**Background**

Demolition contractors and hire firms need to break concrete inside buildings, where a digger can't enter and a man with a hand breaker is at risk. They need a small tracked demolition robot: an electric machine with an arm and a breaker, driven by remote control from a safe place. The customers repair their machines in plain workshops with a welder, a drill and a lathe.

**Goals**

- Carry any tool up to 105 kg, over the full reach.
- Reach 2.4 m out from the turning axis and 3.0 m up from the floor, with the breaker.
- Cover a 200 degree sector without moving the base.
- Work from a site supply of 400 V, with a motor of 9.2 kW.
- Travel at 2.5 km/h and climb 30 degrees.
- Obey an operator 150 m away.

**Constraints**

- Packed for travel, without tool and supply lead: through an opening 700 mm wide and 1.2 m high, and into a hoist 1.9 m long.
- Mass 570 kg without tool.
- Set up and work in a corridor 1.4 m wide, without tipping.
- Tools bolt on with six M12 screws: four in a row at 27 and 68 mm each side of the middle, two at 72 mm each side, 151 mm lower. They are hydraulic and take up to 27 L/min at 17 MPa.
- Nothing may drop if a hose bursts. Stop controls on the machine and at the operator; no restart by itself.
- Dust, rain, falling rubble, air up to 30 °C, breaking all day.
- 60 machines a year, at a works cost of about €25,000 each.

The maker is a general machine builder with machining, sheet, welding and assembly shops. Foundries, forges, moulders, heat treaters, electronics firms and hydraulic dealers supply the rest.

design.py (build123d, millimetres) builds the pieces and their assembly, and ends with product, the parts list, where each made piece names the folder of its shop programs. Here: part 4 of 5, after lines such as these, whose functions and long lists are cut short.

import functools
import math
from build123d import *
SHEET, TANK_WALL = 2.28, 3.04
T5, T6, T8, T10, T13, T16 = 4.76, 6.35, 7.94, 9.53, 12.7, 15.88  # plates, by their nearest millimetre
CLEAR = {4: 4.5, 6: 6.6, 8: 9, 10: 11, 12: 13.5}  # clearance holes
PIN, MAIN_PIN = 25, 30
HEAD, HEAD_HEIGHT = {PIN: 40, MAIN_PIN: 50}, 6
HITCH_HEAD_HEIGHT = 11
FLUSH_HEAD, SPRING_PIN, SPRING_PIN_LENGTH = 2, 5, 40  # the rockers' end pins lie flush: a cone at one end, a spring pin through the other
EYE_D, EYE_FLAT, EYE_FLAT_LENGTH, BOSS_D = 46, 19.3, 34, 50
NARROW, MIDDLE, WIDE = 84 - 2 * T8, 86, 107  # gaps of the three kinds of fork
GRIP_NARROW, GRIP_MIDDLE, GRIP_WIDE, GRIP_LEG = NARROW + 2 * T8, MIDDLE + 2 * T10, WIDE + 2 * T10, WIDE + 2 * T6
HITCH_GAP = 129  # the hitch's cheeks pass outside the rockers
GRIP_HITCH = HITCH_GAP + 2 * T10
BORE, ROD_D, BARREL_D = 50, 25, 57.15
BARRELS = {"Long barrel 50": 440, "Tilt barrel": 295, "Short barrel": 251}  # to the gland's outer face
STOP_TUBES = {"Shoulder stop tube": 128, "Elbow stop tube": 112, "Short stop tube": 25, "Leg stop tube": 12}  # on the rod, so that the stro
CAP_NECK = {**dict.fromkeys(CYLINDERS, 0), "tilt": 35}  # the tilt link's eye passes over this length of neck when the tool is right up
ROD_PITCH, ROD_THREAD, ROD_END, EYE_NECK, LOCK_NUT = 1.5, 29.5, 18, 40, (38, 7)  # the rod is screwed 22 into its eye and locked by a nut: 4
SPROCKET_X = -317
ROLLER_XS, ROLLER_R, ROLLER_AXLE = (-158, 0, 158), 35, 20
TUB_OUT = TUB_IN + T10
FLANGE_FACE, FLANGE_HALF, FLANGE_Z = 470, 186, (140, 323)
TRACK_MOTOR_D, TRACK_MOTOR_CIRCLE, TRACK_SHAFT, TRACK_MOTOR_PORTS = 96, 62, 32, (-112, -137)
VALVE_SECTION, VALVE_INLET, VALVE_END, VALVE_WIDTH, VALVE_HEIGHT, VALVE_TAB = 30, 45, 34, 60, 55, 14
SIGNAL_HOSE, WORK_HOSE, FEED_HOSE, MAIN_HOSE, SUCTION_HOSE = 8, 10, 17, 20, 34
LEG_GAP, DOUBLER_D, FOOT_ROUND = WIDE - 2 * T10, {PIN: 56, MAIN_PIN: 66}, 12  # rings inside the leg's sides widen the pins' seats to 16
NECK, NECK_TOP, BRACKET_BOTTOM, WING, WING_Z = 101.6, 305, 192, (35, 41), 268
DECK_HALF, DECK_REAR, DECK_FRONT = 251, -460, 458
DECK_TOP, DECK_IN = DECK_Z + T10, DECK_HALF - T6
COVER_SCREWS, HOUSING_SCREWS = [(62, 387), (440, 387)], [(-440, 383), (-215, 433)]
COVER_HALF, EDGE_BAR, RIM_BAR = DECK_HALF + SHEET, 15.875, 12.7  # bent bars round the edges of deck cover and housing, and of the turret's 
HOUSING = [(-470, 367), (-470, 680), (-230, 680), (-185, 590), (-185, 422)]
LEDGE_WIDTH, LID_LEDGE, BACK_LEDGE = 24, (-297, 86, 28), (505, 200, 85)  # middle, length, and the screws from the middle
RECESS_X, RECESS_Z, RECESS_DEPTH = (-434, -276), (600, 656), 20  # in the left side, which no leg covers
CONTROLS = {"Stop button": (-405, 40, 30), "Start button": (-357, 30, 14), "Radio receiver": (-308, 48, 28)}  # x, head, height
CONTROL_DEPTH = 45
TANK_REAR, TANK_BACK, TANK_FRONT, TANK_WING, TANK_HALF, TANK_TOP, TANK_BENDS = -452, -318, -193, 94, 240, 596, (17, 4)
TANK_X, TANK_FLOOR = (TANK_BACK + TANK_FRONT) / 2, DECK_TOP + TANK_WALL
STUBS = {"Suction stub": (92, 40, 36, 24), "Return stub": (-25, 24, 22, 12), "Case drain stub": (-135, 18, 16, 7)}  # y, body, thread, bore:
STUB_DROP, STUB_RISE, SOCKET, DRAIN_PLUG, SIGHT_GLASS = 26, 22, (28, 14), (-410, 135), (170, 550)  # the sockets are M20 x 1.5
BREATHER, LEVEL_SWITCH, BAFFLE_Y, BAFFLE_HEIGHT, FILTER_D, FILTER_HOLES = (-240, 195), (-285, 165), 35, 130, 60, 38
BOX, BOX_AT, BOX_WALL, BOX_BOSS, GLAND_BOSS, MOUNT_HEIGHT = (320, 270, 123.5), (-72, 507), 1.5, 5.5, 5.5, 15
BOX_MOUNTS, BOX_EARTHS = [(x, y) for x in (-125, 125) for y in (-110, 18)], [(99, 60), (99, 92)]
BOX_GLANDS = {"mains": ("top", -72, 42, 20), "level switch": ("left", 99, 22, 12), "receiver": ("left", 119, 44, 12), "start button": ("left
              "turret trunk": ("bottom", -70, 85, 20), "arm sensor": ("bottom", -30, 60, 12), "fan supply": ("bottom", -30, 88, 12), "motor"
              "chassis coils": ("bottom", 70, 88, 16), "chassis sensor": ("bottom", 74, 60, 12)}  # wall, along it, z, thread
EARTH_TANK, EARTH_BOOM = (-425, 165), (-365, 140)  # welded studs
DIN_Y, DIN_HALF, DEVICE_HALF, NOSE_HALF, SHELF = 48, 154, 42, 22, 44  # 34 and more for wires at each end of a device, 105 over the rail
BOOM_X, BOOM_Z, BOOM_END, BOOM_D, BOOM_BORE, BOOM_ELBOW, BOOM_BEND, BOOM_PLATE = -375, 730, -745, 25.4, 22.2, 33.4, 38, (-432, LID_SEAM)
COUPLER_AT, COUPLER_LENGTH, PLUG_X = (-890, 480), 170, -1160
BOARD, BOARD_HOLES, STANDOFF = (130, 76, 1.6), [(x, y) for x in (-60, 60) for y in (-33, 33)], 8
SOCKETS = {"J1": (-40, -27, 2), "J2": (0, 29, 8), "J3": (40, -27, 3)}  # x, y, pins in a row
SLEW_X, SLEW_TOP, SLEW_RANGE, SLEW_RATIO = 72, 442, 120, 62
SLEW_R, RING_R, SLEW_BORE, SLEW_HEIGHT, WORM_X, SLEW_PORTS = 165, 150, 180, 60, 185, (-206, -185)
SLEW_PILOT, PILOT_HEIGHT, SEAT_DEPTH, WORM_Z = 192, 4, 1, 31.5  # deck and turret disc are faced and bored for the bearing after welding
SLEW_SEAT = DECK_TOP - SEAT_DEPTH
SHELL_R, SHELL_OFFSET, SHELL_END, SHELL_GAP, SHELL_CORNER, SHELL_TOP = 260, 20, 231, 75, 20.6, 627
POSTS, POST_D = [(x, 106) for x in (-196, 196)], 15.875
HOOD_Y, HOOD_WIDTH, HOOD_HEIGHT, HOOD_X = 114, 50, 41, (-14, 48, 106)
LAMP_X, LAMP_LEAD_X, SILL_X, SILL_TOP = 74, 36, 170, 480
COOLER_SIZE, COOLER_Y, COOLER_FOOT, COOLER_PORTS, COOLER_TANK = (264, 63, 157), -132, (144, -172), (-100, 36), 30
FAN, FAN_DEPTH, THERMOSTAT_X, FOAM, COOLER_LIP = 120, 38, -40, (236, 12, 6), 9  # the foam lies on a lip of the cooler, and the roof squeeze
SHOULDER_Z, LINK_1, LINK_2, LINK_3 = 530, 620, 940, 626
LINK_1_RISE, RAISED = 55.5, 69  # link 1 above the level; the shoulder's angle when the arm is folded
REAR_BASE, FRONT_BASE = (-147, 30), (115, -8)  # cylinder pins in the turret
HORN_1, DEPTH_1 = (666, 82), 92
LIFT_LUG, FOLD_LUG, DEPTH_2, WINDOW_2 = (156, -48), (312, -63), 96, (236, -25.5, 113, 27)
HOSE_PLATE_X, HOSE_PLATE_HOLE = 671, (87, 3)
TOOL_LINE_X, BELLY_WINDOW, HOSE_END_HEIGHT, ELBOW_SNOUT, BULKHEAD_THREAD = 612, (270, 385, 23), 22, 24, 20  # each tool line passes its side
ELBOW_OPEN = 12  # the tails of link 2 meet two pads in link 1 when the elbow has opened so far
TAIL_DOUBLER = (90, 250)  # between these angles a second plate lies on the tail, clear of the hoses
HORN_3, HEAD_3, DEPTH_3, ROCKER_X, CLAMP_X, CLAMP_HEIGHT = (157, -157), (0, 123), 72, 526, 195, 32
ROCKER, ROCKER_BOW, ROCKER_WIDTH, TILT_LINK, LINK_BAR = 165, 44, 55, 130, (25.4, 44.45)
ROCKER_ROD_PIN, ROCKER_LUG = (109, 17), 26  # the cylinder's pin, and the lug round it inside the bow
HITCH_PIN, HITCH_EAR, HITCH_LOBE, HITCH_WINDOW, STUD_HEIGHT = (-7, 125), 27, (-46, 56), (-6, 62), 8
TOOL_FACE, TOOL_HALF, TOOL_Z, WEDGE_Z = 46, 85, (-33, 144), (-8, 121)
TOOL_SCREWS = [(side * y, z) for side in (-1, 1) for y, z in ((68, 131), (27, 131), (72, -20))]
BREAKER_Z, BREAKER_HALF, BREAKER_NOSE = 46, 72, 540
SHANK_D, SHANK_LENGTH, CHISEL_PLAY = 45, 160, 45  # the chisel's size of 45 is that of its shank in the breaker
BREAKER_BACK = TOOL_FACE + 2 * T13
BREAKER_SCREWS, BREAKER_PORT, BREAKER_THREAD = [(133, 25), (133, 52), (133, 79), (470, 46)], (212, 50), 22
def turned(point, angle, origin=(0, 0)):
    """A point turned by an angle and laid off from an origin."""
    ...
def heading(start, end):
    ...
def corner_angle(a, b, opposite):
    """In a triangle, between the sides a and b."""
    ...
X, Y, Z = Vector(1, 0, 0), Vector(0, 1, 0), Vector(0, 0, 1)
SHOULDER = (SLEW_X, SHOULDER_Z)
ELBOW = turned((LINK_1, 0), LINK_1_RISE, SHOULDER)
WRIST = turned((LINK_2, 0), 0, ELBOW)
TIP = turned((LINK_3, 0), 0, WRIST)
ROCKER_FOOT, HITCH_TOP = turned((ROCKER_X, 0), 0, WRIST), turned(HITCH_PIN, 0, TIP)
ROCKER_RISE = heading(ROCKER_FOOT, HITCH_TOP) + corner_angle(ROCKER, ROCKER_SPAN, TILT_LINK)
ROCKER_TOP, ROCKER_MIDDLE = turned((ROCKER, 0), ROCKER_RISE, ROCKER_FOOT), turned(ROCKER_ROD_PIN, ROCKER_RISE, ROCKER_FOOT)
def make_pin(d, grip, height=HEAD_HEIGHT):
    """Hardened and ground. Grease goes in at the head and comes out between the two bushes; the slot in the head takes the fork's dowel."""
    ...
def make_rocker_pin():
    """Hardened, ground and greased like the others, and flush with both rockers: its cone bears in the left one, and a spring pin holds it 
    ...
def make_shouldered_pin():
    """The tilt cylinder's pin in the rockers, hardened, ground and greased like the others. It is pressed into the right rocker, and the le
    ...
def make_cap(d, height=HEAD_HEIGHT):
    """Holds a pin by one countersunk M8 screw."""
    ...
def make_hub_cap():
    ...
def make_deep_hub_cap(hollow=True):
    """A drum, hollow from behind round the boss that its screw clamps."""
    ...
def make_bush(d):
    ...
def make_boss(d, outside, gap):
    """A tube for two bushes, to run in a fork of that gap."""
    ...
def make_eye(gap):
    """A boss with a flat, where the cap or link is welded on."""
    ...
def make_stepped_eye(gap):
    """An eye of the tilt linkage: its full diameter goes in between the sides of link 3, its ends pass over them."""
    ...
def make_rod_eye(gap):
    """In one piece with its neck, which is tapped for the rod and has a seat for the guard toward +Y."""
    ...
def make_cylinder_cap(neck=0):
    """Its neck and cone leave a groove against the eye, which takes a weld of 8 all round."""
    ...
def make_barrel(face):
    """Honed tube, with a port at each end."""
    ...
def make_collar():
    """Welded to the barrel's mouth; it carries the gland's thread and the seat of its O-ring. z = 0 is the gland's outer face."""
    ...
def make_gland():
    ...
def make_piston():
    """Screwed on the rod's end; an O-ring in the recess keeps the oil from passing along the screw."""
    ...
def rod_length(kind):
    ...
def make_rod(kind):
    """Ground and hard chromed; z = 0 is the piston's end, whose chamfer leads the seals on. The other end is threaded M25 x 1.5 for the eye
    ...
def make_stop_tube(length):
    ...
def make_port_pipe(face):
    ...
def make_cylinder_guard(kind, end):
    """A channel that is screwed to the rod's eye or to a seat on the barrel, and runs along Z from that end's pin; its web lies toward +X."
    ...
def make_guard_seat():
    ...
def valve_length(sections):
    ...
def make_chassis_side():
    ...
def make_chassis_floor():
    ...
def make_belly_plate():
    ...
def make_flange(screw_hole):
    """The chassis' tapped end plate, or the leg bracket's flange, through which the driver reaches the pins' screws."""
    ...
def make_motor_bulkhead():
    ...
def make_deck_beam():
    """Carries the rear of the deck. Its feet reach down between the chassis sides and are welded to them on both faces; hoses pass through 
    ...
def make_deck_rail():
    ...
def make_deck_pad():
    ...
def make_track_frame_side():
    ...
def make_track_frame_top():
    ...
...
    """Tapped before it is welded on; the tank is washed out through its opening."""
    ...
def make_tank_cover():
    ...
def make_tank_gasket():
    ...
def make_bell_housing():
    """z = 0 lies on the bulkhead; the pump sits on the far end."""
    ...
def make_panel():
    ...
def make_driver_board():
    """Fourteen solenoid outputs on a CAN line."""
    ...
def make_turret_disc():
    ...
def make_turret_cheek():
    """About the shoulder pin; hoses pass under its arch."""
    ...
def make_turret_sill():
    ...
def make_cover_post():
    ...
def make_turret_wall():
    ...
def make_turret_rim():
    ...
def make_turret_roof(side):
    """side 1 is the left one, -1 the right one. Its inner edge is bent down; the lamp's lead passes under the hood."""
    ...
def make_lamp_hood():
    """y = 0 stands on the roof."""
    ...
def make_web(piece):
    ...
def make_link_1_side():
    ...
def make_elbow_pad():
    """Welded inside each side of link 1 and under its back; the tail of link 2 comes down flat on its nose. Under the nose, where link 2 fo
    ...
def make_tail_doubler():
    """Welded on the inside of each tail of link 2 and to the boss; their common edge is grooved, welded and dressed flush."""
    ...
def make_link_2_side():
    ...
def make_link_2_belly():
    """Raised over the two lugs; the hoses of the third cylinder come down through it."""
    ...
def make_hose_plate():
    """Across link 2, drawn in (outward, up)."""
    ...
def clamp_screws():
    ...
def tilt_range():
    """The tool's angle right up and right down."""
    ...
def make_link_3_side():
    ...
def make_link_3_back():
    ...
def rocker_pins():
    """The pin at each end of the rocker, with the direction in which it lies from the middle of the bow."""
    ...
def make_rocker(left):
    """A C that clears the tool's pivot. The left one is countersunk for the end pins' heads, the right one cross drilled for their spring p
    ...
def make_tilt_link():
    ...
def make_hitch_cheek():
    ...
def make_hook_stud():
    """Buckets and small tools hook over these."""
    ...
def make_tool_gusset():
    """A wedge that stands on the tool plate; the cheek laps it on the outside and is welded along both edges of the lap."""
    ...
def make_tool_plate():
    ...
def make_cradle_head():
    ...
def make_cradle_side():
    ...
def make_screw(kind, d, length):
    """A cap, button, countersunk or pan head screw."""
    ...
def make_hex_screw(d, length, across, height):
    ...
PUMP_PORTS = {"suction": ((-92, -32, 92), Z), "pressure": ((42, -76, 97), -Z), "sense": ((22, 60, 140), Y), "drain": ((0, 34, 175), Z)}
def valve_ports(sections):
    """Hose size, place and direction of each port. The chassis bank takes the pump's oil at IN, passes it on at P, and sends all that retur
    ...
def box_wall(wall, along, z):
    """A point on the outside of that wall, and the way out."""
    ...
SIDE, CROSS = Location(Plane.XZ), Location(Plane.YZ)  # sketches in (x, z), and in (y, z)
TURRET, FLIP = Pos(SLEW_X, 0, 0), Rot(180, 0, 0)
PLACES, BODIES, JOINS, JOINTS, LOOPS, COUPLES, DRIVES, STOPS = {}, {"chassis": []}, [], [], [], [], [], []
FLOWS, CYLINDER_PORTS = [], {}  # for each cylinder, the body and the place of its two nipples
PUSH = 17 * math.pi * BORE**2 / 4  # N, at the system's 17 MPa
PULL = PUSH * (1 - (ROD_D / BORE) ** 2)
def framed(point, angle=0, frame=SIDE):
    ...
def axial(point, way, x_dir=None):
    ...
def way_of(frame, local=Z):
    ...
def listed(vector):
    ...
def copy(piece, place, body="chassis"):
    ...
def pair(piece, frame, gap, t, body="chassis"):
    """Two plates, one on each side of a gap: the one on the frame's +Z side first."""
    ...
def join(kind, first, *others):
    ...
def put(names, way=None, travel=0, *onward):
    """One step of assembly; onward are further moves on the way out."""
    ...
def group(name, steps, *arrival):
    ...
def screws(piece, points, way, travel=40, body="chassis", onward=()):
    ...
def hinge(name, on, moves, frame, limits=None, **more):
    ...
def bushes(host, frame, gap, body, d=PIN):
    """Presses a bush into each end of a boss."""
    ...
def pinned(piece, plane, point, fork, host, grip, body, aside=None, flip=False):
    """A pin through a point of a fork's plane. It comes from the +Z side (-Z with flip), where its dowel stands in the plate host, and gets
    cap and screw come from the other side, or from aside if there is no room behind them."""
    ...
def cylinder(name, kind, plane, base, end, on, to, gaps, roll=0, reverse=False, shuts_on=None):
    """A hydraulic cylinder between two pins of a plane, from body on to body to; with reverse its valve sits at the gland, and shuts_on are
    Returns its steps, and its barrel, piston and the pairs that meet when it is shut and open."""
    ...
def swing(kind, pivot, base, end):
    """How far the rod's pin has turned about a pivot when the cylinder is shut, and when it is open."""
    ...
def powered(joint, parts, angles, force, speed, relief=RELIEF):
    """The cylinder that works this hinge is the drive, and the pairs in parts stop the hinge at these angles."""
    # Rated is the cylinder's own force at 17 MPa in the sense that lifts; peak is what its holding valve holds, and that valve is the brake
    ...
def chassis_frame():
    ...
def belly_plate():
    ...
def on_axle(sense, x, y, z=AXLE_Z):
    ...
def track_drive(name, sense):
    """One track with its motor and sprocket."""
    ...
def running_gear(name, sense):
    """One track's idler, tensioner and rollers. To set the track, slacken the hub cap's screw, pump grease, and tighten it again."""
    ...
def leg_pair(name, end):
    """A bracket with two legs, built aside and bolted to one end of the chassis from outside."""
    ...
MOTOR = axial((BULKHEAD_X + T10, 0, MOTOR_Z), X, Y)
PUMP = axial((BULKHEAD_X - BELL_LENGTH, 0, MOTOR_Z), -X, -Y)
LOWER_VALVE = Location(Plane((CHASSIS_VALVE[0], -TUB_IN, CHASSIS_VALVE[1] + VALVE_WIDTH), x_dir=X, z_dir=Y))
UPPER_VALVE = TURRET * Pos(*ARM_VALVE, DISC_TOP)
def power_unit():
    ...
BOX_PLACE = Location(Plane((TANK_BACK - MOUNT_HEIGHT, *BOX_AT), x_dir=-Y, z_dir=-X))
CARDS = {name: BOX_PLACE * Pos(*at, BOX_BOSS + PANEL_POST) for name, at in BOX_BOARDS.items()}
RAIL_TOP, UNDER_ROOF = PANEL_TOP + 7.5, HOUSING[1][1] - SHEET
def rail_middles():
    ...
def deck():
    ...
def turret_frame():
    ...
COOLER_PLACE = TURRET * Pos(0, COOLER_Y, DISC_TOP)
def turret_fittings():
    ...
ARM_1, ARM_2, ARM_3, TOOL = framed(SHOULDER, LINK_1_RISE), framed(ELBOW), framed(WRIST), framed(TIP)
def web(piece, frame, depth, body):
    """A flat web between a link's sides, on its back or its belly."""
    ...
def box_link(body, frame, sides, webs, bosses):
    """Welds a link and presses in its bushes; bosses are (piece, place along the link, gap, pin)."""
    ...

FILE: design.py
def rocker_pin(k, rocker):
    """One of the rockers' two end pins. It comes from the left, and its spring pin is driven through the right rocker."""
    frame = framed(*rocker_pins()[k], framed(ROCKER_FOOT, ROCKER_RISE))
    place = frame * Pos(0, 0, -GRIP_WIDE / 2)
    pin, keeper = copy("Rocker pin", place, "rocker"), copy("Spring pin", frame * axial((-SPRING_PIN_LENGTH / 2, 0, (GRIP_WIDE - T10) / 2), X), "rocker")
    join("press", keeper, rocker, pin)
    return [*put(pin, Y, GRIP_WIDE + 25), *put(keeper, way_of(frame, X), 80), *put(copy("Grease nipple", place * Pos(0, 0, 4) * FLIP, "rocker"), Y, 20)]


def tool_line(sense):
    """Where a tool line passes link 2, on the outside of that side."""
    return axial((ELBOW[0] + TOOL_LINE_X, sense * GRIP_NARROW / 2, ELBOW[1] + HOSE_PLATE_HOLE[1]), Y * sense, -X)


def arm():
    rear, front = turned(REAR_BASE, 0, SHOULDER), turned(FRONT_BASE, 0, SHOULDER)
    horn_1, lift, fold = turned(HORN_1, LINK_1_RISE, SHOULDER), turned(LIFT_LUG, 0, ELBOW), turned(FOLD_LUG, 0, ELBOW)
    horn_3, head_3 = turned(HORN_3, 0, WRIST), turned(HEAD_3, 0, WRIST)
    hinge("shoulder", "turret", "link 1", ARM_1)
    # The elbow's cylinder stands on the turret, so the elbow folds furthest with the shoulder raised; it opens onto its pads at every shoulder angle
    hinge("elbow", "link 1", "link 2", ARM_2, after={"shoulder": RAISED})
    hinge("wrist", "link 2", "link 3", ARM_3)
    hinge("tilt", "link 3", "tool", TOOL)
    hinge("rocker", "link 3", "rocker", framed(ROCKER_FOOT))
    hinge("tilt link", "rocker", "tilt link", framed(ROCKER_TOP))
    LOOPS.append({"between": ["tilt link", "tool"], "at": listed(framed(HITCH_TOP).position), "axis": [0, -1, 0]})
    in_turret = lambda piece, point: pinned(piece, framed(SHOULDER), point, "turret", "Turret cheek-1", GRIP_WIDE, "turret")
    in_link = lambda piece, k, point, grip: pinned(piece, (ARM_1, ARM_2, ARM_3)[k - 1], point, f"link {k}", f"Link {k} side-1", grip, f"link {k}")

    sides, pads = pair("Link 1 side", ARM_1, MIDDLE, T10, "link 1"), pair("Elbow pad", ARM_1, MIDDLE - 2 * T16, T16, "link 1")
    back, belly = (web(piece, ARM_1, DEPTH_1, "link 1") for piece in ("Link 1 back", "Link 1 belly"))
    welds, presses = box_link("link 1", ARM_1, sides, [back, belly], [("Wide boss", 0, WIDE, MAIN_PIN)])
    for side, pad in zip(sides, pads):
        join("weld", pad, side, back)
    steps = group("link 1", welds + put(pads, way_of(ARM_1, X), 240) + presses, Z, 260) + in_turret("Main pin shoulder", (0, 0))
    ram, parts = cylinder("shoulder", "shoulder", SIDE, rear, horn_1, "turret", "link 1", (WIDE, MIDDLE), roll=180)
    powered("shoulder", parts, swing("shoulder", SHOULDER, rear, horn_1), PULL, 60)
    steps += group("shoulder cylinder", ram, Z, 300) + in_turret("Pin wide", REAR_BASE) + in_link("Pin middle", 1, HORN_1, GRIP_MIDDLE)
    ram, (barrel, piston, ends) = cylinder("elbow", "elbow", SIDE, front, lift, "turret", "link 2", (WIDE, NARROW))
    steps += group("elbow cylinder", ram, X + Z * 0.5, 300) + in_turret("Pin wide", FRONT_BASE)

    sides = pair("Link 2 side", ARM_2, NARROW, T8, "link 2")
    powered("elbow", (barrel, piston, (ends[0], [sides[0], pads[0]])), (swing("elbow", ELBOW, turned(FRONT_BASE, -RAISED, SHOULDER), lift)[0], ELBOW_OPEN), PUSH, 60)
    welds, presses = box_link("link 2", ARM_2, sides, [web("Link 2 back", ARM_2, DEPTH_2, "link 2"), copy("Link 2 belly", ARM_2, "link 2")], [("Middle boss", x, MIDDLE, MAIN_PIN) for x in (0, LINK_2)])
    for side, doubler in zip(sides, pair("Tail doubler", ARM_2, NARROW - 2 * T8, T8, "link 2")):
        join("weld", doubler, side, "Middle boss-1")
        welds += put(doubler, way_of(framed((0, 0), sum(TAIL_DOUBLER) / 2, ARM_2), X), 90)
    for side, sense in zip(sides, (-1, 1)):
        across = Location(Plane((ELBOW[0] + HOSE_PLATE_X - sense * T6 / 2, 0, ELBOW[1]), x_dir=Y * sense, z_dir=X * sense))
        join("weld", side, plate := copy("Hose plate", across, "link 2"))
        welds += put(plate, Y * sense, 20)
        presses += put(copy("Hose grommet", across * Pos(*HOSE_PLATE_HOLE), "link 2"), X, 20, Y * sense * 30)
        presses += put(copy("Hose end", tool_line(sense) * Pos(0, 0, -T8), "link 2"), Y * -sense, (NARROW - HOSE_END_HEIGHT) / 2, Z * 14, X * (sum(BELLY_WINDOW[:2]) / 2 - TOOL_LINE_X), Z * -130)
        presses += put(copy("Bulkhead elbow", tool_line(sense), "link 2"), Y * sense, 40)
    steps += group("link 2", welds + presses, X + Z, 260) + in_link("Main pin arm", 1, (LINK_1, 0), GRIP_MIDDLE) + in_link("Pin narrow", 2, LIFT_LUG, GRIP_NARROW)
    ram, parts = cylinder("wrist", "wrist", SIDE, fold, horn_3, "link 2", "link 3", (NARROW, MIDDLE))
    powered("wrist", parts, swing("wrist", WRIST, fold, horn_3), PUSH, 60)
    steps += group("wrist cylinder", ram, -Z, 150) + in_link("Pin narrow", 2, FOLD_LUG, GRIP_NARROW)

    welds, presses = box_link("link 3", ARM_3, pair("Link 3 side", ARM_3, MIDDLE, T10, "link 3"), [copy("Link 3 back", ARM_3, "link 3"), web("Link 3 belly", ARM_3, DEPTH_3, "link 3")],
                              [("Linkage boss", ROCKER_X, WIDE, PIN), ("Hitch boss", LINK_3, HITCH_GAP, PIN)])
    for sense in (-1, 1):
        presses += put(copy("Hose clamp", axial((WRIST[0] + CLAMP_X, sense * GRIP_MIDDLE / 2, WRIST[1]), Y * sense, X), "link 3"), Y * sense, 20)
        presses += screws("Cap screw M6x40, thread lock", [(WRIST[0] + x, sense * (GRIP_MIDDLE / 2 + CLAMP_HEIGHT), WRIST[1] + z) for x, z in clamp_screws()], Y * sense, 50, "link 3")
    steps += group("link 3", welds + presses, X, 300) + in_link("Main pin arm", 3, (0, 0), GRIP_MIDDLE) + in_link("Pin middle", 3, HORN_3, GRIP_MIDDLE)
    ram, parts = cylinder("tilt", "tilt", SIDE, ROCKER_MIDDLE, head_3, "rocker", "link 3", (WIDE, MIDDLE), reverse=True, shuts_on=["Hitch eye-1", "Link 3 side-1"])
    powered("tilt", parts, tilt_range(), PULL, 60)
    steps += group("tilt cylinder", ram, Z, 150) + in_link("Pin middle", 3, HEAD_3, GRIP_MIDDLE)
    right, left = (copy(f"{word} rocker", framed(ROCKER_FOOT, ROCKER_RISE) * Pos(0, 0, z), "rocker") for word, z in (("Right", WIDE / 2), ("Left", -GRIP_WIDE / 2)))
    place = framed(ROCKER_MIDDLE, heading(ROCKER_MIDDLE, head_3) + 90) * Pos(0, 0, -GRIP_WIDE / 2)
    join("press", right, middle := copy("Shouldered pin", place, "rocker"))
    steps += group("right rocker", put(right) + put(middle, Y, 30), -Y, GRIP_WIDE + 25) + put(left, Y, 40) + rocker_pin(0, right)
    steps += put(copy("Grease nipple", place * Pos(0, 0, 4) * FLIP, "rocker"), Y, 20)

    angle = heading(ROCKER_TOP, HITCH_TOP)
    places = framed(ROCKER_TOP, angle), framed(HITCH_TOP, angle + 180)
    bar, eyes = copy("Tilt link", places[0] * axial((EYE_FLAT, 0, 0), X, Y), "tilt link"), [copy(piece, place, "tilt link") for piece, place in zip(("Stepped eye", "Hitch eye"), places)]
    join("weld", bar, *eyes)
    link = [*put(bar), *(step for eye, place in zip(eyes, places) for step in put(eye, -way_of(place, X), 20)),
            *(step for eye, place, gap in zip(eyes, places, (WIDE, HITCH_GAP)) for step in bushes(eye, place, gap, "tilt link"))]
    return steps + group("tilt link", link, Z, 100) + rocker_pin(1, right)


def hitch_and_breaker():
    face = CROSS * Pos(0, TIP[1], TIP[0] + TOOL_FACE)
    plate, cheeks, gussets = copy("Tool plate", face, "tool"), pair("Hitch cheek", TOOL, HITCH_GAP, T10, "tool"), pair("Tool gusset", TOOL, HITCH_GAP - 2 * T10, T10, "tool")
    hitch = [*put(plate), *put(gussets, -X, 20)]
    for cheek, gusset, sense in zip(cheeks, gussets, (-1, 1)):
        stud = copy("Hook stud", axial((TIP[0] + HITCH_LOBE[0], sense * GRIP_HITCH / 2, TIP[1] + HITCH_LOBE[1]), Y * sense), "tool")
        join("weld", cheek, gusset, stud)
        join("weld", gusset, plate)
        hitch += put(cheek, Y * sense, 30) + put(stud, Y * sense, 30)
    head, sides = copy("Cradle head", face * Pos(0, 0, T13), "tool"), pair("Cradle side", TOOL, 2 * BREAKER_HALF, T10, "tool")
    join("weld", head, *sides)
    body, chisel = copy("Breaker body", TOOL, "tool"), copy("Chisel", TOOL, "chisel")
    breaker = [*put(head), *put(sides, X, 20), *put([body, chisel], Z, 150)]
    for sense in (-1, 1):
        breaker += screws("Cap screw M12x25, thread lock", [(TIP[0] + x, sense * (BREAKER_HALF + T10), TIP[1] + z) for x, z in BREAKER_SCREWS], Y * sense, 40, "tool")
        breaker += put(copy("Tool elbow", axial((TIP[0] + BREAKER_PORT[0], sense * BREAKER_HALF, TIP[1] + BREAKER_PORT[1]), Y * sense, X), "tool"), Y * sense, 40)
    JOINTS.append({"name": "chisel", "type": "slide", "on": "tool", "moves": "chisel", "at": [TIP[0] + BREAKER_NOSE, 0, TIP[1] + BREAKER_Z], "axis": [1, 0, 0], "range": [-CHISEL_PLAY, 0]})
    STOPS.extend({"joint": "chisel", "at": at, "between": [chisel, body]} for at in (-CHISEL_PLAY, 0))
    DRIVES.append({"joint": "chisel", "by": [body, chisel], "rated": 2240, "peak": 2240, "speed": 2500})
    return [*group("hitch", hitch, X, 120), *(step for point in ((0, 0), HITCH_PIN) for step in pinned("Hitch pin", TOOL, point, "hitch", cheeks[0], GRIP_HITCH, "tool")), *group("breaker", breaker, X, 30),
            *screws("Cap screw M12x25, thread lock", [(TIP[0] + BREAKER_BACK, y, TIP[1] + z) for y, z in TOOL_SCREWS], X, 40, "tool")]


def control_seat(piece):
    return axial((CONTROLS[piece][0], COVER_HALF - RECESS_DEPTH, sum(RECESS_Z) / 2), Y)


def rear_housing():
    """The frame carries the boom and the controls and stays on; its lid and its back come off by four screws each."""
    roof, plate = copy("Housing roof", SIDE), copy("Boom plate", Pos(sum(BOOM_PLATE) / 2, 0, UNDER_ROOF - T5))
    sides = [copy("Housing side", SIDE * Pos(0, 0, DECK_HALF)), copy("Housing control side", SIDE * Pos(0, 0, -COVER_HALF))]
    socket, earth = copy("Boom socket", Pos(BOOM_X, 0, HOUSING[1][1])), copy("Welded earth stud", Pos(*EARTH_BOOM, UNDER_ROOF - T5))
    elbow, boom = copy("Boom elbow", Pos(BOOM_X, 0, BOOM_Z - BOOM_BEND)), copy("Boom", axial((BOOM_X - BOOM_BEND, 0, BOOM_Z), -X))
    tip, recess = copy("Weld socket", axial((BOOM_END, 0, BOOM_Z), -X)), copy("Recess", CROSS)
    join("weld", plate, roof, socket, earth)
    join("weld", socket, roof, elbow)
    join("weld", boom, elbow, tip)
    join("weld", sides[1], recess)
    frame = [*put(roof), *put(plate, -Z, 20), *put(earth, -Z, 20), *put(socket, Z, 20), *put(elbow, Z, 20), *put(boom, -X, 20), *put(tip, -X, 20)]
    for side, sense in zip(sides, (-1, 1)):
        bar, y = copy("Housing edge", Pos(0, sense * (COVER_HALF - EDGE_BAR / 2), 0) * SIDE), sense * (COVER_HALF - EDGE_BAR - LEDGE_WIDTH / 2)
        ledges = [copy("Lid ledge", Pos(LID_LEDGE[0], y, UNDER_ROOF - T10)), copy("Back ledge", axial((HOUSING[0][0] + SHEET, y, BACK_LEDGE[0]), X, Z))]
        join("weld", bar, roof, plate, side, *ledges)
        frame += put(bar, Y * sense, 30) + put(side, Y * sense, 20) + put(ledges, Y * -sense, 20)
    frame += put(recess, -Y, 30, Z * -150) + put(copy("Cord grip", axial((BOOM_END - SOCKET[1], 0, BOOM_Z), -X)), -X, 30)
    for piece in CONTROLS:
        frame += put(copy(piece, control_seat(piece)), Y, 90) + put(copy("Panel nut", control_seat(piece) * Pos(0, 0, -SHEET - 6)), -Y, 60, Z * -300)
    return [*group("rear housing", frame, Z, 330),
            *put(copy("Housing lid", SIDE), Z, 280), *screws("Button screw M6x12, thread lock", [(x, y, HOUSING[1][1]) for x, y in ledge_screws(LID_LEDGE)], Z, 30),
            *put(copy("Housing back", CROSS * Pos(0, 0, HOUSING[0][0])), -X, 20), *screws("Button screw M6x8, thread lock", [(HOUSING[0][0], y, z) for z, y in ledge_screws(BACK_LEDGE)], -X, 30)]


def covers():
    steps = []
    for word, sense in (("Left", 1), ("Right", -1)):
        turn = TURRET * Rot(0, 0, 90 - 90 * sense)
        roof, wall, rim = copy(f"{word} turret roof", turn, "turret"), copy("Turret wall", turn, "turret"), copy("Turret rim", turn * Pos(0, 0, SHELL_TOP - RIM_BAR / 2), "turret")
        hood = copy("Lamp hood", TURRET * Pos(0, sense * HOOD_Y, SHELL_TOP) * SIDE, "turret")
        join("weld", rim, roof, wall)
        join("weld", roof, hood)
        lamp = (SLEW_X + LAMP_X, sense * HOOD_Y, SHELL_TOP)
        steps += group(f"{word} turret cover", [*put(rim), *put(roof, Z, 90), *put(wall, -Z, 90), *put(hood, Z, 20), *put(copy("Lamp", Pos(*lamp), "turret"), X, 70),
                                                *put(copy("Lamp grommet", Pos(SLEW_X + LAMP_LEAD_X, sense * HOOD_Y, SHELL_TOP - SHEET), "turret"), -Z, 200),
                                                *screws("Button screw M6x12, thread lock", [(*lamp[:2], SHELL_TOP - SHEET)], -Z, 200, "turret")], Z, 300)
        steps += screws("Button screw M6x12, thread lock", [(SLEW_X + x, sense * y, SHELL_TOP) for x, y in POSTS], Z, 30, "turret")
    steps += rear_housing()
    top, skirts = copy("Deck cover", SIDE), pair("Deck cover side", SIDE, 2 * DECK_HALF, SHEET)
    cover = put(top)
    for skirt, sense in zip(skirts, (-1, 1)):
        join("weld", bar := copy("Deck cover edge", Pos(0, sense * (COVER_HALF - EDGE_BAR / 2), 0) * SIDE), top, skirt)
        cover += put(bar, Y * sense, 30) + put(skirt, Y * sense, 20)
    steps += group("deck cover", cover, X, 20, Z * 8, X * 780)
    for sense in (-1, 1):
        steps += screws("Button screw M6x12, thread lock", [(x, sense * COVER_HALF, z) for x, z in COVER_SCREWS + HOUSING_SCREWS], Y * sense, 70)
    hinge("coupler", "chassis", "coupler", framed((COUPLER_AT[0], COUPLER_AT[1] + COUPLER_LENGTH)), [-10, 10], slack=True)  # it hangs on the lead from the boom
    return steps + put(copy("Cable coupler", Pos(COUPLER_AT[0], 0, COUPLER_AT[1]), "coupler"), -X, 50) + put(copy("Mains plug", axial((PLUG_X, 0, 18), -X)), Z, 50)


@functools.cache
def order():
    """Places every copy, in the order of assembly."""
    return [*chassis_frame(), *running_gear("right", -1), *running_gear("left", 1), *power_unit(), *track_drive("right", -1), *track_drive("left", 1),
            *leg_pair("front", 1), *leg_pair("rear", -1), *deck(), *turret_frame(), *arm(), *turret_fittings(), *hitch_and_breaker(), *belly_plate(), *covers()]


def copies(piece, shape):
    order()
    return [place * shape for place in PLACES[piece]]


# ---------------------------------------------------------------- hoses and cables
# A run goes from a mouth round its corners to another mouth. A mouth is (body, place), and looks along the place's Z.

BEND = 3.4  # radius of every bend, in diameters
WAYS = {
    "suction": [101],
    "pump line": [103, 20],
    "case drain": [26, 29],
    "pump signal": [39, (-30, -50, 299), 18],
    "turret feed": [28, (130, 32, 459), 42],
    "turret signal": [12, 23],
    "cooler feed": [3, (-20, -19, 475), 21],
    "turret return": [152, (55, -22, 342), (-70, -75, 312), (-131, -88, 327), 60],
    "tank return": [52, 18],
    "front left leg A": [15, (19, -158, 283), (380, -92, 310), (472, -7, 253), (563, 25, 273), (570, 126, 341), 27],
    "front right leg A": [21, (29, -148, 297), (375, -85, 322), (467, -11, 272), (568, -1, 258), 46],
    "rear left leg A": [17, (-210, -162, 301), (-395, -29, 284), (-556, 20, 243), 50],
    "rear right leg A": [39, (-230, -114, 273), (-355, -68, 277), (-459, -22, 274), (-561, -13, 268), (-566, -53, 292), (-570, -125, 340), 31],
    "slew A": [11, (-75, -135, 276), (-146, -137, 352), (-124, -154, 387), 5],
    "left track A": [32, (-112, -104, 277), (-185, -56, 253), 47],
    "right track A": [30, (-250, -109, 289), 44],
    "elbow A": [72, 26],
    "shoulder A": [10, (11, 53, 455), 28],
    "wrist A": [3, (107, 36, 484), (107, -2, 560)],
    "tilt A": [11, (33, 30, 483), (36, 23, 535), (123, 14, 648)],
    "tool A": [7, (15, 91, 479), (11, 8, 481), (24, -30, 551), (91, -26, 582)],
    "front left leg B": [12, (-6, -110, 283), (364, -132, 281), (464, 3, 245), (563, 24, 254), (598, 125, 343), 25],
    "front right leg B": [39, (377, -114, 227), (457, -18, 240), (561, -17, 268), (569, -125, 340), 36],
    "rear left leg B": [40, (-292, -12, 255), (-548, 18, 270), (-565, 34, 279), 46],
    "rear right leg B": [34, (-275, -31, 276), (-565, -18, 251), 49],
    "slew B": [20, (-160, -121, 368), (-36, -166, 411), 28],
    "left track B": [29, (-220, -18, 297), 36],
    "right track B": [33, (-230, -56, 279), 52],
    "elbow B": [3, (119, 43, 484), 11],
    "shoulder B": [24, (-9, 91, 518), (-51, 55, 482), 14],
    "wrist B": [5, (94, 23, 471), (112, -20, 564)],
    "tilt B": [14, (108, 24, 448), (122, 22, 512), (96, 34, 575), (131, 25, 668)],
    "tool B": [104, (31, -6, 555), (86, 3, 579)],
    "breaker feed": [24, 21],
    "first contactor": [20, 25],
    "second contactor": [20, 25],
    "motor, in the box": [15, 58],
    "motor": [49, (-241, -46, 309), (-95, 33, 309), 73],
    "earth": [20, 4],
    "earth strap": [5, (-418, 160, 643), 7],
    "boom earth strap": [9, (-402, 127, 629), 8],
    "control feed": [10, 11],
    "monitor feed": [11, (-362, -13, 622), 3],
    "supply feed": [11, 11],
    "relay supply": [14, 14],
    "fan supply, in the box": [16, 18],
    "fan supply": [29, (-96, -56, 327), (2, -14, 333), (2, -18, 392), 78],
    "monitor contact": [11, 11],
    "first coil": [11, 11],
    "second coil": [10, 11],
    "contactor feedback": [11, 11],
    "arm driver supply": [3, 13],
    "chassis driver supply": [8, 12],
    "level switch, in the box": [23, (-362, -12, 596), (-347, -9, 641), 11],
    "level switch": [10, (-304, 154, 641), 17],
    "receiver, in the box": [12, 17],
    "receiver": [9, 9],
    "start button, in the box": [3, 25],
    "start button": [5, 5],
    "stop button, in the box": [3, 28],
    "stop button": [4, 4],
    "chassis coils, in the box": [53],
    "chassis coils": [17, (-279, -103, 262), 24],
    "chassis sensor, in the box": [10, 14],
    "chassis sensor": [12, (-193, -150, 305), (-105, -116, 286), 18],
    "turret trunk, in the box": [50],
    "turret trunk": [42, (-56, 56, 317), (15, 48, 351), (37, 70, 497), (-46, 96, 543), 50],
    "arm sensor, in the box": [25],
    "arm sensor": [9, (-306, -9, 302), (-2, 27, 337), (172, 122, 540), 19],
    "left lamp": [7, (107, 119, 605)],
    "right lamp": [32, (65, 50, 474), (67, -77, 479), (95, -88, 611)],
    "front fan": [44],
    "rear fan": [22],
}


def run(d, start, corners, end, bend=BEND):
    """corners are (body, point); a bare number at either end is a corner that far in front of the mouth."""
    ahead = lambda mouth, corner: (mouth[0], (mouth[1] * Pos(0, 0, corner)).position) if isinstance(corner, (int, float)) else corner
    points = [ahead(start, 0), *(ahead(end if k else start, corner) for k, corner in enumerate(corners)), ahead(end, 0)]
    through = [(*points[0], way_of(start[1]))]
    for (_, before), (body, at), (_, after) in zip(points, points[1:], points[2:]):
        a, b = (at - before).normalized(), (after - at).normalized()
        half = math.radians(a.get_angle(b)) / 2
        if half > 0.02:
            reach = bend * d * math.tan(half)
            crown = [(body, at + (b - a).normalized() * bend * d * (1 / math.cos(half) - 1), (a + b).normalized())]
            through += [(body, at - a * reach, a), *crown * (half > 0.45), (body, at + b * reach, b)]
    through.append((*points[-1], -way_of(end[1])))
    kept = [p for p, onward in zip(through, through[1:]) if p is through[0] or min((p[1] - onward[1]).length, (p[1] - through[0][1]).length) > 1.5] + through[-1:]
    return {"d": d, "finish": "black rubber", "through": [[body, [round(v, 2) for v in at], listed(way)] for body, at, way in kept]}


def way(name, onward):
    """The corners of a run under the covers. Those over the slew ring turn with the turret; those over the shoulder's pin or a leg's pivot go with the body that the run leads on to."""
    def body(x, y, z):
        if onward == "link 1" and z > SHOULDER_Z + BOSS_D / 2 or "leg" in onward and abs(y) > NECK and abs(x) > FLANGE_FACE:
            return onward
        return "turret" if z > SLEW_TOP - 30 and math.hypot(x - SLEW_X, y) < SHELL_R - SHELL_OFFSET else "chassis"

    return [c if isinstance(c, int) else (body(*c), Vector(c)) for c in WAYS.get(name, [])]


def along(body, frame, y, *points):
    """Corners (along, across) of a link, in the lane at y."""
    return [(body, framed(point, 0, frame).position + Y * y) for point in points]


def mouth(point, direction, body="chassis", frame=Location()):
    return body, frame * axial(point, direction)


def valve(bank, port):
    frame, sections, body = (LOWER_VALVE, 7, "chassis") if bank == "chassis" else (UPPER_VALVE, 5, "turret")
    _, at, way = valve_ports(sections)[port]
    return mouth(Vector(at) + way * 10, way, body, frame)


def hoses():
    """Each as (name, diameter, first mouth, corners in the open, last mouth)."""
    pump = {name: mouth(*port, frame=PUMP) for name, port in PUMP_PORTS.items()}
    stub = lambda piece: mouth((TANK_X, STUBS[piece][0], DECK_TOP - STUB_DROP), -Z)
    cooler = [mouth((x, 10, COOLER_TANK / 2), Y, "turret", COOLER_PLACE) for x in COOLER_PORTS]
    yield "suction", SUCTION_HOSE, stub("Suction stub"), [], pump["suction"]
    yield "pump line", FEED_HOSE, pump["pressure"], [], valve("chassis", "IN")
    yield "case drain", WORK_HOSE, pump["drain"], [], stub("Case drain stub")
    yield "pump signal", SIGNAL_HOSE, pump["sense"], [], valve("chassis", "LS")
    yield "turret feed", FEED_HOSE, valve("chassis", "P"), [], valve("arm", "P")
    yield "turret signal", SIGNAL_HOSE, valve("chassis", "LS2"), [], valve("arm", "LS")
    yield "cooler feed", MAIN_HOSE, valve("arm", "T"), [], cooler[0]
    yield "turret return", MAIN_HOSE, cooler[1], [], valve("chassis", "T")
    yield "tank return", MAIN_HOSE, valve("chassis", "OUT"), [], stub("Return stub")
    for k, line in enumerate("AB"):
        for section, leg in ((1, "front left leg"), (2, "front right leg"), (6, "rear left leg"), (7, "rear right leg")):
            port = CYLINDER_PORTS[leg][k]
            yield f"{leg} {line}", WORK_HOSE, valve("chassis", f"{section}{line}"), [], port
        yield f"slew {line}", WORK_HOSE, valve("chassis", f"3{line}"), [], mouth((SLEW_X + WORM_X - 36, SLEW_PORTS[k], SLEW_SEAT + WORM_Z), -X)
        for section, name, sense in ((4, "left", 1), (5, "right", -1)):
            yield f"{name} track {line}", WORK_HOSE, valve("chassis", f"{section}{line}"), [], mouth((0, 47.5, TRACK_MOTOR_PORTS[k]), Y, frame=on_axle(sense, SPROCKET_X, TUB_OUT))
        for section, name in ((1, "elbow"), (4, "shoulder")):
            yield f"{name} {line}", WORK_HOSE, valve("arm", f"{section}{line}"), [], CYLINDER_PORTS[name][k]
        for section, name, d, lane, layer in ((2, "wrist", WORK_HOSE, 6, -7), (3, "tilt", WORK_HOSE, 6, 7), (5, "tool", MAIN_HOSE, 23, 0)):
            port = CYLINDER_PORTS[name][k] if name != "tool" else mouth((ELBOW_SNOUT, 0, -T8 - HOSE_END_HEIGHT / 2), X, "link 2", tool_line(2 * k - 1))
            side = math.copysign(1, port[1].position.Y)
            corners = along("link 1", ARM_1, side * lane, (170, layer + 5), (490, layer - 11), (540, layer - 27)) + along("link 2", ARM_2, side * lane, (86, 18 + layer))
            if name == "wrist":
                corners += [*along("link 2", ARM_2, side * lane, (266, 11)), 40]
            elif name == "tilt":
                slack = [(560 + 80 * n, 27 * (-1) ** n) for n in range(4)]  # the wrist draws it out as it folds
                corners += [*along("link 2", ARM_2, side * lane, *slack, (880, 20)), *along("link 3", ARM_3, side * lane, (40, 72)), 90]
            else:
                corners += [120]
            yield f"{name} {line}", d, valve("arm", f"{section}{line}"), corners, port
        side, (y, z) = 2 * k - 1, HOSE_PLATE_HOLE
        corners = [*along("link 2", ARM_2, side * y, (LINK_2 - 120, z)), *along("link 3", ARM_3, side * (GRIP_MIDDLE + CLAMP_HEIGHT) / 2, (CLAMP_X - 70, 0), (CLAMP_X + 120, 0)),
                   *along("link 3", ARM_3, side * (BREAKER_HALF + 32), (ROCKER_X - 60, 0)), 90]
        yield f"breaker {line}", MAIN_HOSE, mouth((-ELBOW_SNOUT, 0, y - GRIP_NARROW / 2), -X, "link 2", tool_line(side)), corners, \
            mouth((BREAKER_PORT[0] - ELBOW_SNOUT, BREAKER_PORT[1], -side * (BREAKER_HALF + 32)), -X, "tool", TOOL)

def wiring():
    """Each as (name, diameter, first mouth, corners in the open, last mouth); those that have a gland leave the box through it."""
    relay, control, terminals, monitor, breaker, first, second, supply = rail_middles()
    end = lambda x, side, z: mouth((x, DIN_Y + side * (DEVICE_HALF if z < SHELF else NOSE_HALF), RAIL_TOP + z), Y * side, frame=BOX_PLACE)
    shelf = lambda x, side: mouth((x, DIN_Y + side * (DEVICE_HALF + NOSE_HALF) / 2, RAIL_TOP + SHELF), Z, frame=BOX_PLACE)
    plug = lambda board, name: mouth((*SOCKETS[name][:2], BOARD[2] + 18), Z, frame=CARDS[board])
    stud = lambda k, side: ("chassis", BOX_PLACE * axial(*box_wall("left", *BOX_EARTHS[k])) * Rot(90 - 90 * side, 0, 0) * Pos(0, 0, 14))
    behind = lambda piece: ("chassis", control_seat(piece) * FLIP * Pos(0, 0, CONTROL_DEPTH))
    coils = lambda sections, body, frame: mouth((VALVE_END - valve_length(sections), 30, VALVE_HEIGHT + 38), -X, body, frame)
    sensor = lambda body, frame: mouth((-14, 14, VALVE_HEIGHT + 22), Z, body, frame)
    thermostat = lambda x, y, way: mouth((THERMOSTAT_X + x, y, COOLER_TANK / 2), way, "turret", COOLER_PLACE)
    yield "breaker feed", 6.5, shelf(terminals + 10, 1), [], shelf(breaker, 1)
    yield "first contactor", 6.5, end(breaker - 4, -1, 30), [], end(first, -1, 30)
    yield "second contactor", 6.5, end(first - 2, 1, 30), [], end(second + 2, 1, 30)
    yield "motor", 14, end(second, -1, 34), [], mouth((114, 20, 46), -Z, frame=MOTOR)
    yield "earth", 4, shelf(terminals - 10, 1), [], stud(0, -1)
    yield "earth strap", 4, stud(0, 1), [], mouth((*EARTH_TANK, TANK_TOP + 14), Z)
    yield "boom earth strap", 4, stud(1, 1), [], mouth((*EARTH_BOOM, UNDER_ROOF - T5 - 14), -Z)
    yield "control feed", 3, end(terminals - 8, -1, 30), [], end(control, -1, 30)
    yield "monitor feed", 3, end(control, 1, 6), [], end(monitor, 1, 6)
    yield "supply feed", 3, end(monitor, -1, 6), [], end(supply - 12, -1, 6)
    yield "relay supply", 4, end(supply + 12, -1, 14), [], end(relay + 4, -1, 14)
    yield "fan supply", 6, end(supply, -1, 72), [], thermostat(0, 18, Y)
    yield "monitor contact", 3, end(monitor, -1, 80), [], end(relay + 4, -1, 80)
    yield "first coil", 3, end(relay + 4, -1, 92), [], end(first - 12, -1, 92)
    yield "second coil", 3, end(first + 10, 1, 70), [], end(second - 10, 1, 70)
    yield "contactor feedback", 3, end(second + 10, 1, 94), [], end(relay + 6, 1, 94)
    yield "arm driver supply", 4, end(relay, -1, 38), [], plug("arm", "J1")
    yield "chassis driver supply", 4, end(relay, -1, 60), [], plug("chassis", "J1")
    yield "level switch", 5, end(relay + 4, 1, 16), [], mouth((*LEVEL_SWITCH, TANK_TOP + 28), Z)
    yield "receiver", 6, end(relay + 6, 1, 30), [], behind("Radio receiver")
    yield "start button", 5, end(relay + 6, 1, 56), [], behind("Start button")
    yield "stop button", 6, end(relay + 6, 1, 82), [], behind("Stop button")
    yield "chassis coils", 8, plug("chassis", "J2"), [], coils(7, "chassis", LOWER_VALVE)
    yield "chassis sensor", 4, plug("chassis", "J3"), [], sensor("chassis", LOWER_VALVE)
    yield "turret trunk", 12, plug("arm", "J2"), [], coils(5, "turret", UPPER_VALVE)
    yield "arm sensor", 4, plug("arm", "J3"), [], sensor("turret", UPPER_VALVE)
    for word, side in (("left", 1), ("right", -1)):
        yield f"{word} lamp", 4, mouth((side * 10 - 100, 30, VALVE_HEIGHT + 46), Z, "turret", UPPER_VALVE), [("turret", Vector(SLEW_X + LAMP_LEAD_X, side * HOOD_Y, SHELL_TOP - 17)), LAMP_X - 16 - LAMP_LEAD_X], \
            mouth((LAMP_X - 16, side * HOOD_Y, SHELL_TOP + 16), -X, "turret", TURRET)
    for word, side, x in (("front", 1, 14), ("rear", -1, -72)):
        yield f"{word} fan", 3, thermostat(side * 10, 10, X * side), [], mouth((x, 10, COOLER_TANK), -Z, "turret", COOLER_PLACE)


def stretches(name, start, corners, end):
    """A run as (name of its way, first mouth, corners in the open, last mouth): in two stretches if it passes a gland."""
    if name not in BOX_GLANDS:
        return [(name, start, corners, end)]
    gland = BOX_PLACE * axial(*box_wall(*BOX_GLANDS[name][:3]))
    return [(f"{name}, in the box", start, [], ("chassis", gland * FLIP)), (name, ("chassis", gland * Pos(0, 0, 18)), corners, end)]


def cables():
    order()
    x, z = COUPLER_AT
    level = lambda *points: [("chassis", Vector(x, 0, z)) for x, z in points]
    runs = [run(14, mouth((PLUG_X, 0, 18), X), level((x, 18)), mouth((x, 0, z), -Z, "coupler")),
            run(14, mouth((BOOM_X, 0, BOX_AT[1] + DIN_Y + DEVICE_HALF), Z), level((BOOM_X, BOOM_Z), (x, BOOM_Z)), mouth((x, 0, z + COUPLER_LENGTH), Z, "coupler"), bend=3.2)]
    for name, d, *ends in (*hoses(), *wiring()):
        parts = [run(d, start, way(key, [*corners, end][0][0]) + corners, end) for key, start, corners, end in stretches(name, *ends)]
        runs.append({**parts[0], "through": [point for part in parts for point in part["through"]]})
    return runs


def cylinder_lengths(shoulder, elbow, wrist, tilt):
    """Between the pins of the arm's four cylinders, with its joints at these angles."""
    rise, hitch, foot = LINK_1_RISE + shoulder, turned(HITCH_PIN, tilt, (LINK_3, 0)), (ROCKER_X, 0)
    rocker = heading(foot, hitch) + corner_angle(ROCKER, math.dist(foot, hitch), TILT_LINK)
    return {"shoulder": math.dist(REAR_BASE, turned(HORN_1, rise)), "elbow": math.dist(FRONT_BASE, turned(LIFT_LUG, shoulder + elbow, turned((LINK_1, 0), rise))),
            "wrist": math.dist(FOLD_LUG, turned(HORN_3, wrist, (LINK_2, 0))), "tilt": math.dist(HEAD_3, turned(ROCKER_ROD_PIN, rocker, foot))}


def strokes(*angles):
    drawn = cylinder_lengths(0, 0, 0, 0)
    return {f"{name} stroke": round(length - drawn[name], 1) for name, length in cylinder_lengths(*angles).items()}


def blows(count):
    return [{"move": {"chisel": at}, "seconds": 0.12} for _ in range(count) for at in (-CHISEL_PLAY, 0)]


SHOW = [{"light": True, "move": {"slew": -35, **strokes(25, -12.7, -84, -18.3), "pump": 1440, "right track": 180, "left track": 180}, "seconds": 1.6}, *blows(3),
        {"move": {"rear right leg stroke": -80}, "seconds": 0.5},
        {"move": {"rear right leg stroke": 0, "slew": 90, **strokes(RAISED, -5, -10, 36), "pump": 2880}, "seconds": 2.4}, *blows(3)]


# ---------------------------------------------------------------- the product

S355, S235, DC01, WEAR = "structural steel S355", "mild steel S235", "steel DC01", "wear steel 450 HB"
C45, CRMO, IRON, BRONZE, ALUMINIUM = "steel C45", "alloy steel 42CrMo4", "cast iron", "phosphor bronze", "aluminium 6061-T6"
BLACK, DARK_GREY, GREY, LIGHT_GREY, YELLOW = "#2b2b2b paint", "#474747 paint", "#747474 paint", "#a6a6a6 paint", "#e8c41c paint"
STEEL, ZINC, RUBBER, PLASTIC = "steel", "zinc steel", "black rubber", "black plastic"
MAIN_MOTOR = "compact three-phase induction motor 400 V 9.2 kW 2900 rpm, 204 across, flange FT130"
PUMP_UNIT = "load-sensing axial piston pump 10 cm3, 27 L/min, 17 MPa"
TRACK_MOTOR = "hydraulic orbital wheel motor 160 cm3, 330 Nm, with spring brake 400 Nm"
SLEW_DRIVE = "slew drive: worm gearbox 62:1 with ball race, end stops and hydraulic orbital motor 32 cm3, 40 Nm"
BREAKER = "hydraulic breaker with percussion cylinder, 101 J, 720 to 1680 blows a minute, chisel 45"
COOLER = "oil cooler 27 L/min, 72 W/K, with bypass valve 0.2 MPa, thermostat and two fans 24 V 50 W"
TOOL_RATING, BREAKER_MASS = 105, 58


def thread(male, d, start, end, pitch=None):
    return {"male": male, "d": d, "pitch": pitch or {6: 1, 8: 1.25, 10: 1.5, 12: 1.75}[d], "from": listed(start), "to": listed(end)}


def rod_thread(kind):
    return thread(True, ROD_D, (0, 0, rod_length(kind)), (0, 0, rod_length(kind) - ROD_THREAD), ROD_PITCH)


def stub(piece, size, grams):
    _, body, nut, _ = STUBS[piece]
    return bought(f"weld-in bulkhead coupling {size} for a hose nut M{nut}, ISO 8434-1", S235, grams, STEEL,
                  *[thread(True, body, (0, 0, STUB_RISE), (0, 0, STUB_RISE - 14), 1.5)] * (piece == "Suction stub"))


def made(piece, material, finish, *threads):
    return {"folder": piece.lower().replace(" ", "_"), "material": material, "finish": finish, **({"threads": list(threads)} if threads else {})}


def bought(name, material, grams, finish, *threads):
    return {"bought": name, "material": material, "grams": grams, "finish": finish, **({"threads": list(threads)} if threads else {})}


if __name__ == "__main__":
    assembly = Compound(children=[
        *copies("Chassis floor", make_chassis_floor()),  # Chassis floor
        *copies("Belly plate", make_belly_plate()),  # Belly plate
        *copies("Chassis side", make_chassis_side()),  # Chassis side
        *copies("Chassis end", make_flange(12)),  # Chassis end
        *copies("Motor bulkhead", make_motor_bulkhead()),  # Motor bulkhead
        *copies("Deck beam", make_deck_beam()),  # Deck beam
        *copies("Deck rail", make_deck_rail()),  # Deck rail
        *copies("Deck pad", make_deck_pad()),  # Deck pad
        *copies("Track frame top", make_track_frame_top()),  # Track frame top
        *copies("Track frame rib", make_track_frame_rib()),  # Track frame rib
        *copies("Track frame end", make_track_frame_end()),  # Track frame end
        *copies("Track frame side", make_track_frame_side()),  # Track frame side
        *copies("Sprocket hub", make_sprocket_hub()),  # Sprocket hub
        *copies("Sprocket", make_sprocket()),  # Sprocket
        *copies("Hub cap", make_hub_cap()),  # Hub cap
        *copies("Deep hub cap", make_deep_hub_cap()),  # Deep hub cap
        *copies("Yoke back", make_yoke_back()),  # Yoke back
        *copies("Yoke arm", make_yoke_arm()),  # Yoke arm
        *copies("Idler hub", make_idler_hub()),  # Idler hub
        *copies("Idler disc", make_idler_disc()),  # Idler disc
        *copies("Idler sleeve", make_idler_sleeve()),  # Idler sleeve
        *copies("Idler spacer", make_idler_spacer()),  # Idler spacer
        *copies("Idler axle", make_idler_axle()),  # Idler axle
        *copies("Roller", make_roller()),  # Roller
        *copies("Roller axle", make_roller_axle()),  # Roller axle
        *copies("Bracket flange", make_flange(CLEAR[12])),  # Bracket flange
        *copies("Bracket neck", make_bracket_neck()),  # Bracket neck
        *copies("Bracket gusset", make_bracket_gusset()),  # Bracket gusset
        *copies("Bracket wing", make_bracket_wing()),  # Bracket wing
        *copies("Bracket inner cheek", make_bracket_cheek(hoses=True)),  # Bracket inner cheek
        *copies("Bracket outer cheek", make_bracket_cheek()),  # Bracket outer cheek
        *copies("Bracket top", make_bracket_web(90)),  # Bracket top
        *copies("Bracket bottom", make_bracket_web(220)),  # Bracket bottom
        *copies("Leg side", make_leg_side()),  # Leg side
        *copies("Leg doubler 25", make_leg_doubler(PIN)),  # Leg doubler 25
        *copies("Leg doubler 30", make_leg_doubler(MAIN_PIN)),  # Leg doubler 30
        *copies("Leg back", make_leg_back()),  # Leg back
        *copies("Leg belly", make_leg_belly()),  # Leg belly
        *copies("Foot", make_foot()),  # Foot
        *copies("Leg guard", make_leg_guard()),  # Leg guard
        *copies("Guard stay", make_guard_stay()),  # Guard stay
        *copies("Bell housing", make_bell_housing()),  # Bell housing
        *copies("Deck", make_deck()),  # Deck
        *copies("Deck side", make_deck_side()),  # Deck side
        *copies("Deck bridge", make_deck_bridge()),  # Deck bridge
        *copies("Deck cover", make_deck_cover()),  # Deck cover
        *copies("Deck cover side", make_deck_cover_side()),  # Deck cover side
        *copies("Deck cover edge", make_deck_cover_edge()),  # Deck cover edge
        *copies("Tank shell", make_tank_shell()),  # Tank shell
        *copies("Tank back", make_tank_back()),  # Tank back
        *copies("Tank floor", make_tank_floor()),  # Tank floor
        *copies("Tank baffle", make_tank_baffle()),  # Tank baffle
        *copies("Tank lid", make_tank_lid()),  # Tank lid
        *copies("Tank cover", make_tank_cover()),  # Tank cover
        *copies("Tank gasket", make_tank_gasket()),  # Tank gasket
        *copies("Panel", make_panel()),  # Panel
        *copies("Driver board", make_driver_board()),  # Driver board
        *copies("Housing lid", make_housing_lid()),  # Housing lid
        *copies("Housing roof", make_housing_roof()),  # Housing roof
        *copies("Housing back", make_housing_back()),  # Housing back
        *copies("Lid ledge", make_ledge(LID_LEDGE, T10)),  # Lid ledge
        *copies("Back ledge", make_ledge(BACK_LEDGE, T5)),  # Back ledge
        *copies("Boom plate", make_boom_plate()),  # Boom plate
        *copies("Housing side", make_housing_side()),  # Housing side
        *copies("Housing control side", make_housing_side(controls=True)),  # Housing control side
        *copies("Housing edge", make_housing_edge()),  # Housing edge
        *copies("Recess", make_recess()),  # Recess
        *copies("Boom socket", make_boom_socket()),  # Boom socket
        *copies("Boom", make_boom()),  # Boom
        *copies("Turret disc", make_turret_disc()),  # Turret disc
        *copies("Turret cheek", make_turret_cheek()),  # Turret cheek
        *copies("Turret sill", make_turret_sill()),  # Turret sill
        *copies("Cover post", make_cover_post()),  # Cover post
        *copies("Turret wall", make_turret_wall()),  # Turret wall
        *copies("Turret rim", make_turret_rim()),  # Turret rim
        *copies("Left turret roof", make_turret_roof(1)),  # Left turret roof
        *copies("Right turret roof", make_turret_roof(-1)),  # Right turret roof
        *copies("Lamp hood", make_lamp_hood()),  # Lamp hood
        *copies("Link 1 side", make_link_1_side()),  # Link 1 side
        *copies("Link 1 back", make_web("Link 1 back")),  # Link 1 back
        *copies("Link 1 belly", make_web("Link 1 belly")),  # Link 1 belly
        *copies("Elbow pad", make_elbow_pad()),  # Elbow pad
        *copies("Link 2 side", make_link_2_side()),  # Link 2 side
        *copies("Tail doubler", make_tail_doubler()),  # Tail doubler
        *copies("Link 2 back", make_web("Link 2 back")),  # Link 2 back
        *copies("Link 2 belly", make_link_2_belly()),  # Link 2 belly
        *copies("Hose plate", make_hose_plate()),  # Hose plate
        *copies("Link 3 side", make_link_3_side()),  # Link 3 side
        *copies("Link 3 back", make_link_3_back()),  # Link 3 back
        *copies("Link 3 belly", make_web("Link 3 belly")),  # Link 3 belly
        *copies("Left rocker", make_rocker(left=True)),  # Left rocker
        *copies("Right rocker", make_rocker(left=False)),  # Right rocker
        *copies("Tilt link", make_tilt_link()),  # Tilt link
        *copies("Hitch cheek", make_hitch_cheek()),  # Hitch cheek
        *copies("Hook stud", make_hook_stud()),  # Hook stud
        *copies("Tool gusset", make_tool_gusset()),  # Tool gusset
        *copies("Tool plate", make_tool_plate()),  # Tool plate
        *copies("Cradle head", make_cradle_head()),  # Cradle head
        *copies("Cradle side", make_cradle_side()),  # Cradle side
        *copies("Wide boss", make_boss(MAIN_PIN, BOSS_D, WIDE)),  # Wide boss
        *copies("Leg boss", make_boss(MAIN_PIN, BOSS_D, LEG_GAP)),  # Leg boss
        *copies("Middle boss", make_boss(MAIN_PIN, BOSS_D, MIDDLE)),  # Middle boss
        *copies("Linkage boss", make_boss(PIN, EYE_D, WIDE)),  # Linkage boss
        *copies("Hitch boss", make_boss(PIN, EYE_D, HITCH_GAP)),  # Hitch boss
        *copies("Narrow eye", make_eye(NARROW)),  # Narrow eye
        *copies("Wide eye", make_eye(WIDE)),  # Wide eye
        *copies("Stepped eye", make_stepped_eye(WIDE)),  # Stepped eye
        *copies("Hitch eye", make_stepped_eye(HITCH_GAP)),  # Hitch eye
        *copies("Narrow rod eye", make_rod_eye(NARROW)),  # Narrow rod eye
        *copies("Middle rod eye", make_rod_eye(MIDDLE)),  # Middle rod eye
        *copies("Short barrel", make_barrel(BARRELS["Short barrel"])),  # Short barrel
        *copies("Tilt barrel", make_barrel(BARRELS["Tilt barrel"])),  # Tilt barrel
        *copies("Long barrel 50", make_barrel(BARRELS["Long barrel 50"])),  # Long barrel 50
        *copies("Short barrel pipe", make_port_pipe(BARRELS["Short barrel"])),  # Short barrel pipe
        *copies("Tilt barrel pipe", make_port_pipe(BARRELS["Tilt barrel"])),  # Tilt barrel pipe
        *copies("Long barrel pipe", make_port_pipe(BARRELS["Long barrel 50"])),  # Long barrel pipe
        *copies("Cylinder cap 50", make_cylinder_cap()),  # Cylinder cap 50
        *copies("Necked cap 50", make_cylinder_cap(CAP_NECK["tilt"])),  # Necked cap 50
        *copies("Barrel collar 50", make_collar()),  # Barrel collar 50
        *copies("Gland 50", make_gland()),  # Gland 50
        *copies("Piston 50", make_piston()),  # Piston 50
        *copies("Shoulder rod", make_rod("shoulder")),  # Shoulder rod
        *copies("Elbow rod", make_rod("elbow")),  # Elbow rod
        *copies("Wrist rod", make_rod("wrist")),  # Wrist rod
        *copies("Tilt rod", make_rod("tilt")),  # Tilt rod
        *copies("Leg rod", make_rod("leg")),  # Leg rod
        *copies("Shoulder stop tube", make_stop_tube(STOP_TUBES["Shoulder stop tube"])),  # Shoulder stop tube
        *copies("Elbow stop tube", make_stop_tube(STOP_TUBES["Elbow stop tube"])),  # Elbow stop tube
        *copies("Short stop tube", make_stop_tube(STOP_TUBES["Short stop tube"])),  # Short stop tube
        *copies("Leg stop tube", make_stop_tube(STOP_TUBES["Leg stop tube"])),  # Leg stop tube
        *copies("Elbow barrel guard", make_cylinder_guard("elbow", "barrel")),  # Elbow barrel guard
        *copies("Elbow rod guard", make_cylinder_guard("elbow", "rod")),  # Elbow rod guard
        *copies("Wrist barrel guard", make_cylinder_guard("wrist", "barrel")),  # Wrist barrel guard
        *copies("Wrist rod guard", make_cylinder_guard("wrist", "rod")),  # Wrist rod guard
        *copies("Tilt barrel guard", make_cylinder_guard("tilt", "barrel")),  # Tilt barrel guard
        *copies("Tilt rod guard", make_cylinder_guard("tilt", "rod")),  # Tilt rod guard
        *copies("Guard seat", make_guard_seat()),  # Guard seat
        *copies("Bush 20", make_bush(ROLLER_AXLE)),  # Bush 20
        *copies("Bush 25", make_bush(PIN)),  # Bush 25
        *copies("Bush 30", make_bush(MAIN_PIN)),  # Bush 30
        *copies("Main pin shoulder", make_pin(MAIN_PIN, GRIP_WIDE)),  # Main pin shoulder
        *copies("Main pin arm", make_pin(MAIN_PIN, GRIP_MIDDLE)),  # Main pin arm
        *copies("Main pin leg", make_pin(MAIN_PIN, GRIP_LEG)),  # Main pin leg
        *copies("Pin narrow", make_pin(PIN, GRIP_NARROW)),  # Pin narrow
        *copies("Pin middle", make_pin(PIN, GRIP_MIDDLE)),  # Pin middle
        *copies("Pin wide", make_pin(PIN, GRIP_WIDE)),  # Pin wide
        *copies("Pin leg", make_pin(PIN, GRIP_LEG)),  # Pin leg
        *copies("Rocker pin", make_rocker_pin()),  # Rocker pin
        *copies("Shouldered pin", make_shouldered_pin()),  # Shouldered pin
        *copies("Hitch pin", make_pin(PIN, GRIP_HITCH, HITCH_HEAD_HEIGHT)),  # Hitch pin
        *copies("Main pin cap", make_cap(HEAD[MAIN_PIN])),  # Main pin cap
        *copies("Pin cap", make_cap(HEAD[PIN])),  # Pin cap
        *copies("Hitch pin cap", make_cap(HEAD[PIN], HITCH_HEAD_HEIGHT)),  # Hitch pin cap
        *copies("Cap screw M12x25, thread lock", make_screw("cap", 12, 25)),  # Cap screw M12x25, thread lock
        *copies("Cap screw M12x30, thread lock", make_screw("cap", 12, 30)),  # Cap screw M12x30, thread lock
        *copies("Hexagon screw M12x25, thread lock", make_hex_screw(12, 25, 18, 7.5)),  # Hexagon screw M12x25, thread lock
        *copies("Hexagon screw M10x25, thread lock", make_hex_screw(10, 25, 16, 6.4)),  # Hexagon screw M10x25, thread lock
        *copies("Cap screw M10x25, thread lock", make_screw("cap", 10, 25)),  # Cap screw M10x25, thread lock
        *copies("Cap screw M8x25, thread lock", make_screw("cap", 8, 25)),  # Cap screw M8x25, thread lock
        *copies("Cap screw M8x110, thread lock", make_screw("cap", 8, 110)),  # Cap screw M8x110, thread lock
        *copies("Cap screw M6x40, thread lock", make_screw("cap", 6, 40)),  # Cap screw M6x40, thread lock
        *copies("Countersunk screw M8x20, thread lock", make_screw("countersunk", 8, 20)),  # Countersunk screw M8x20, thread lock
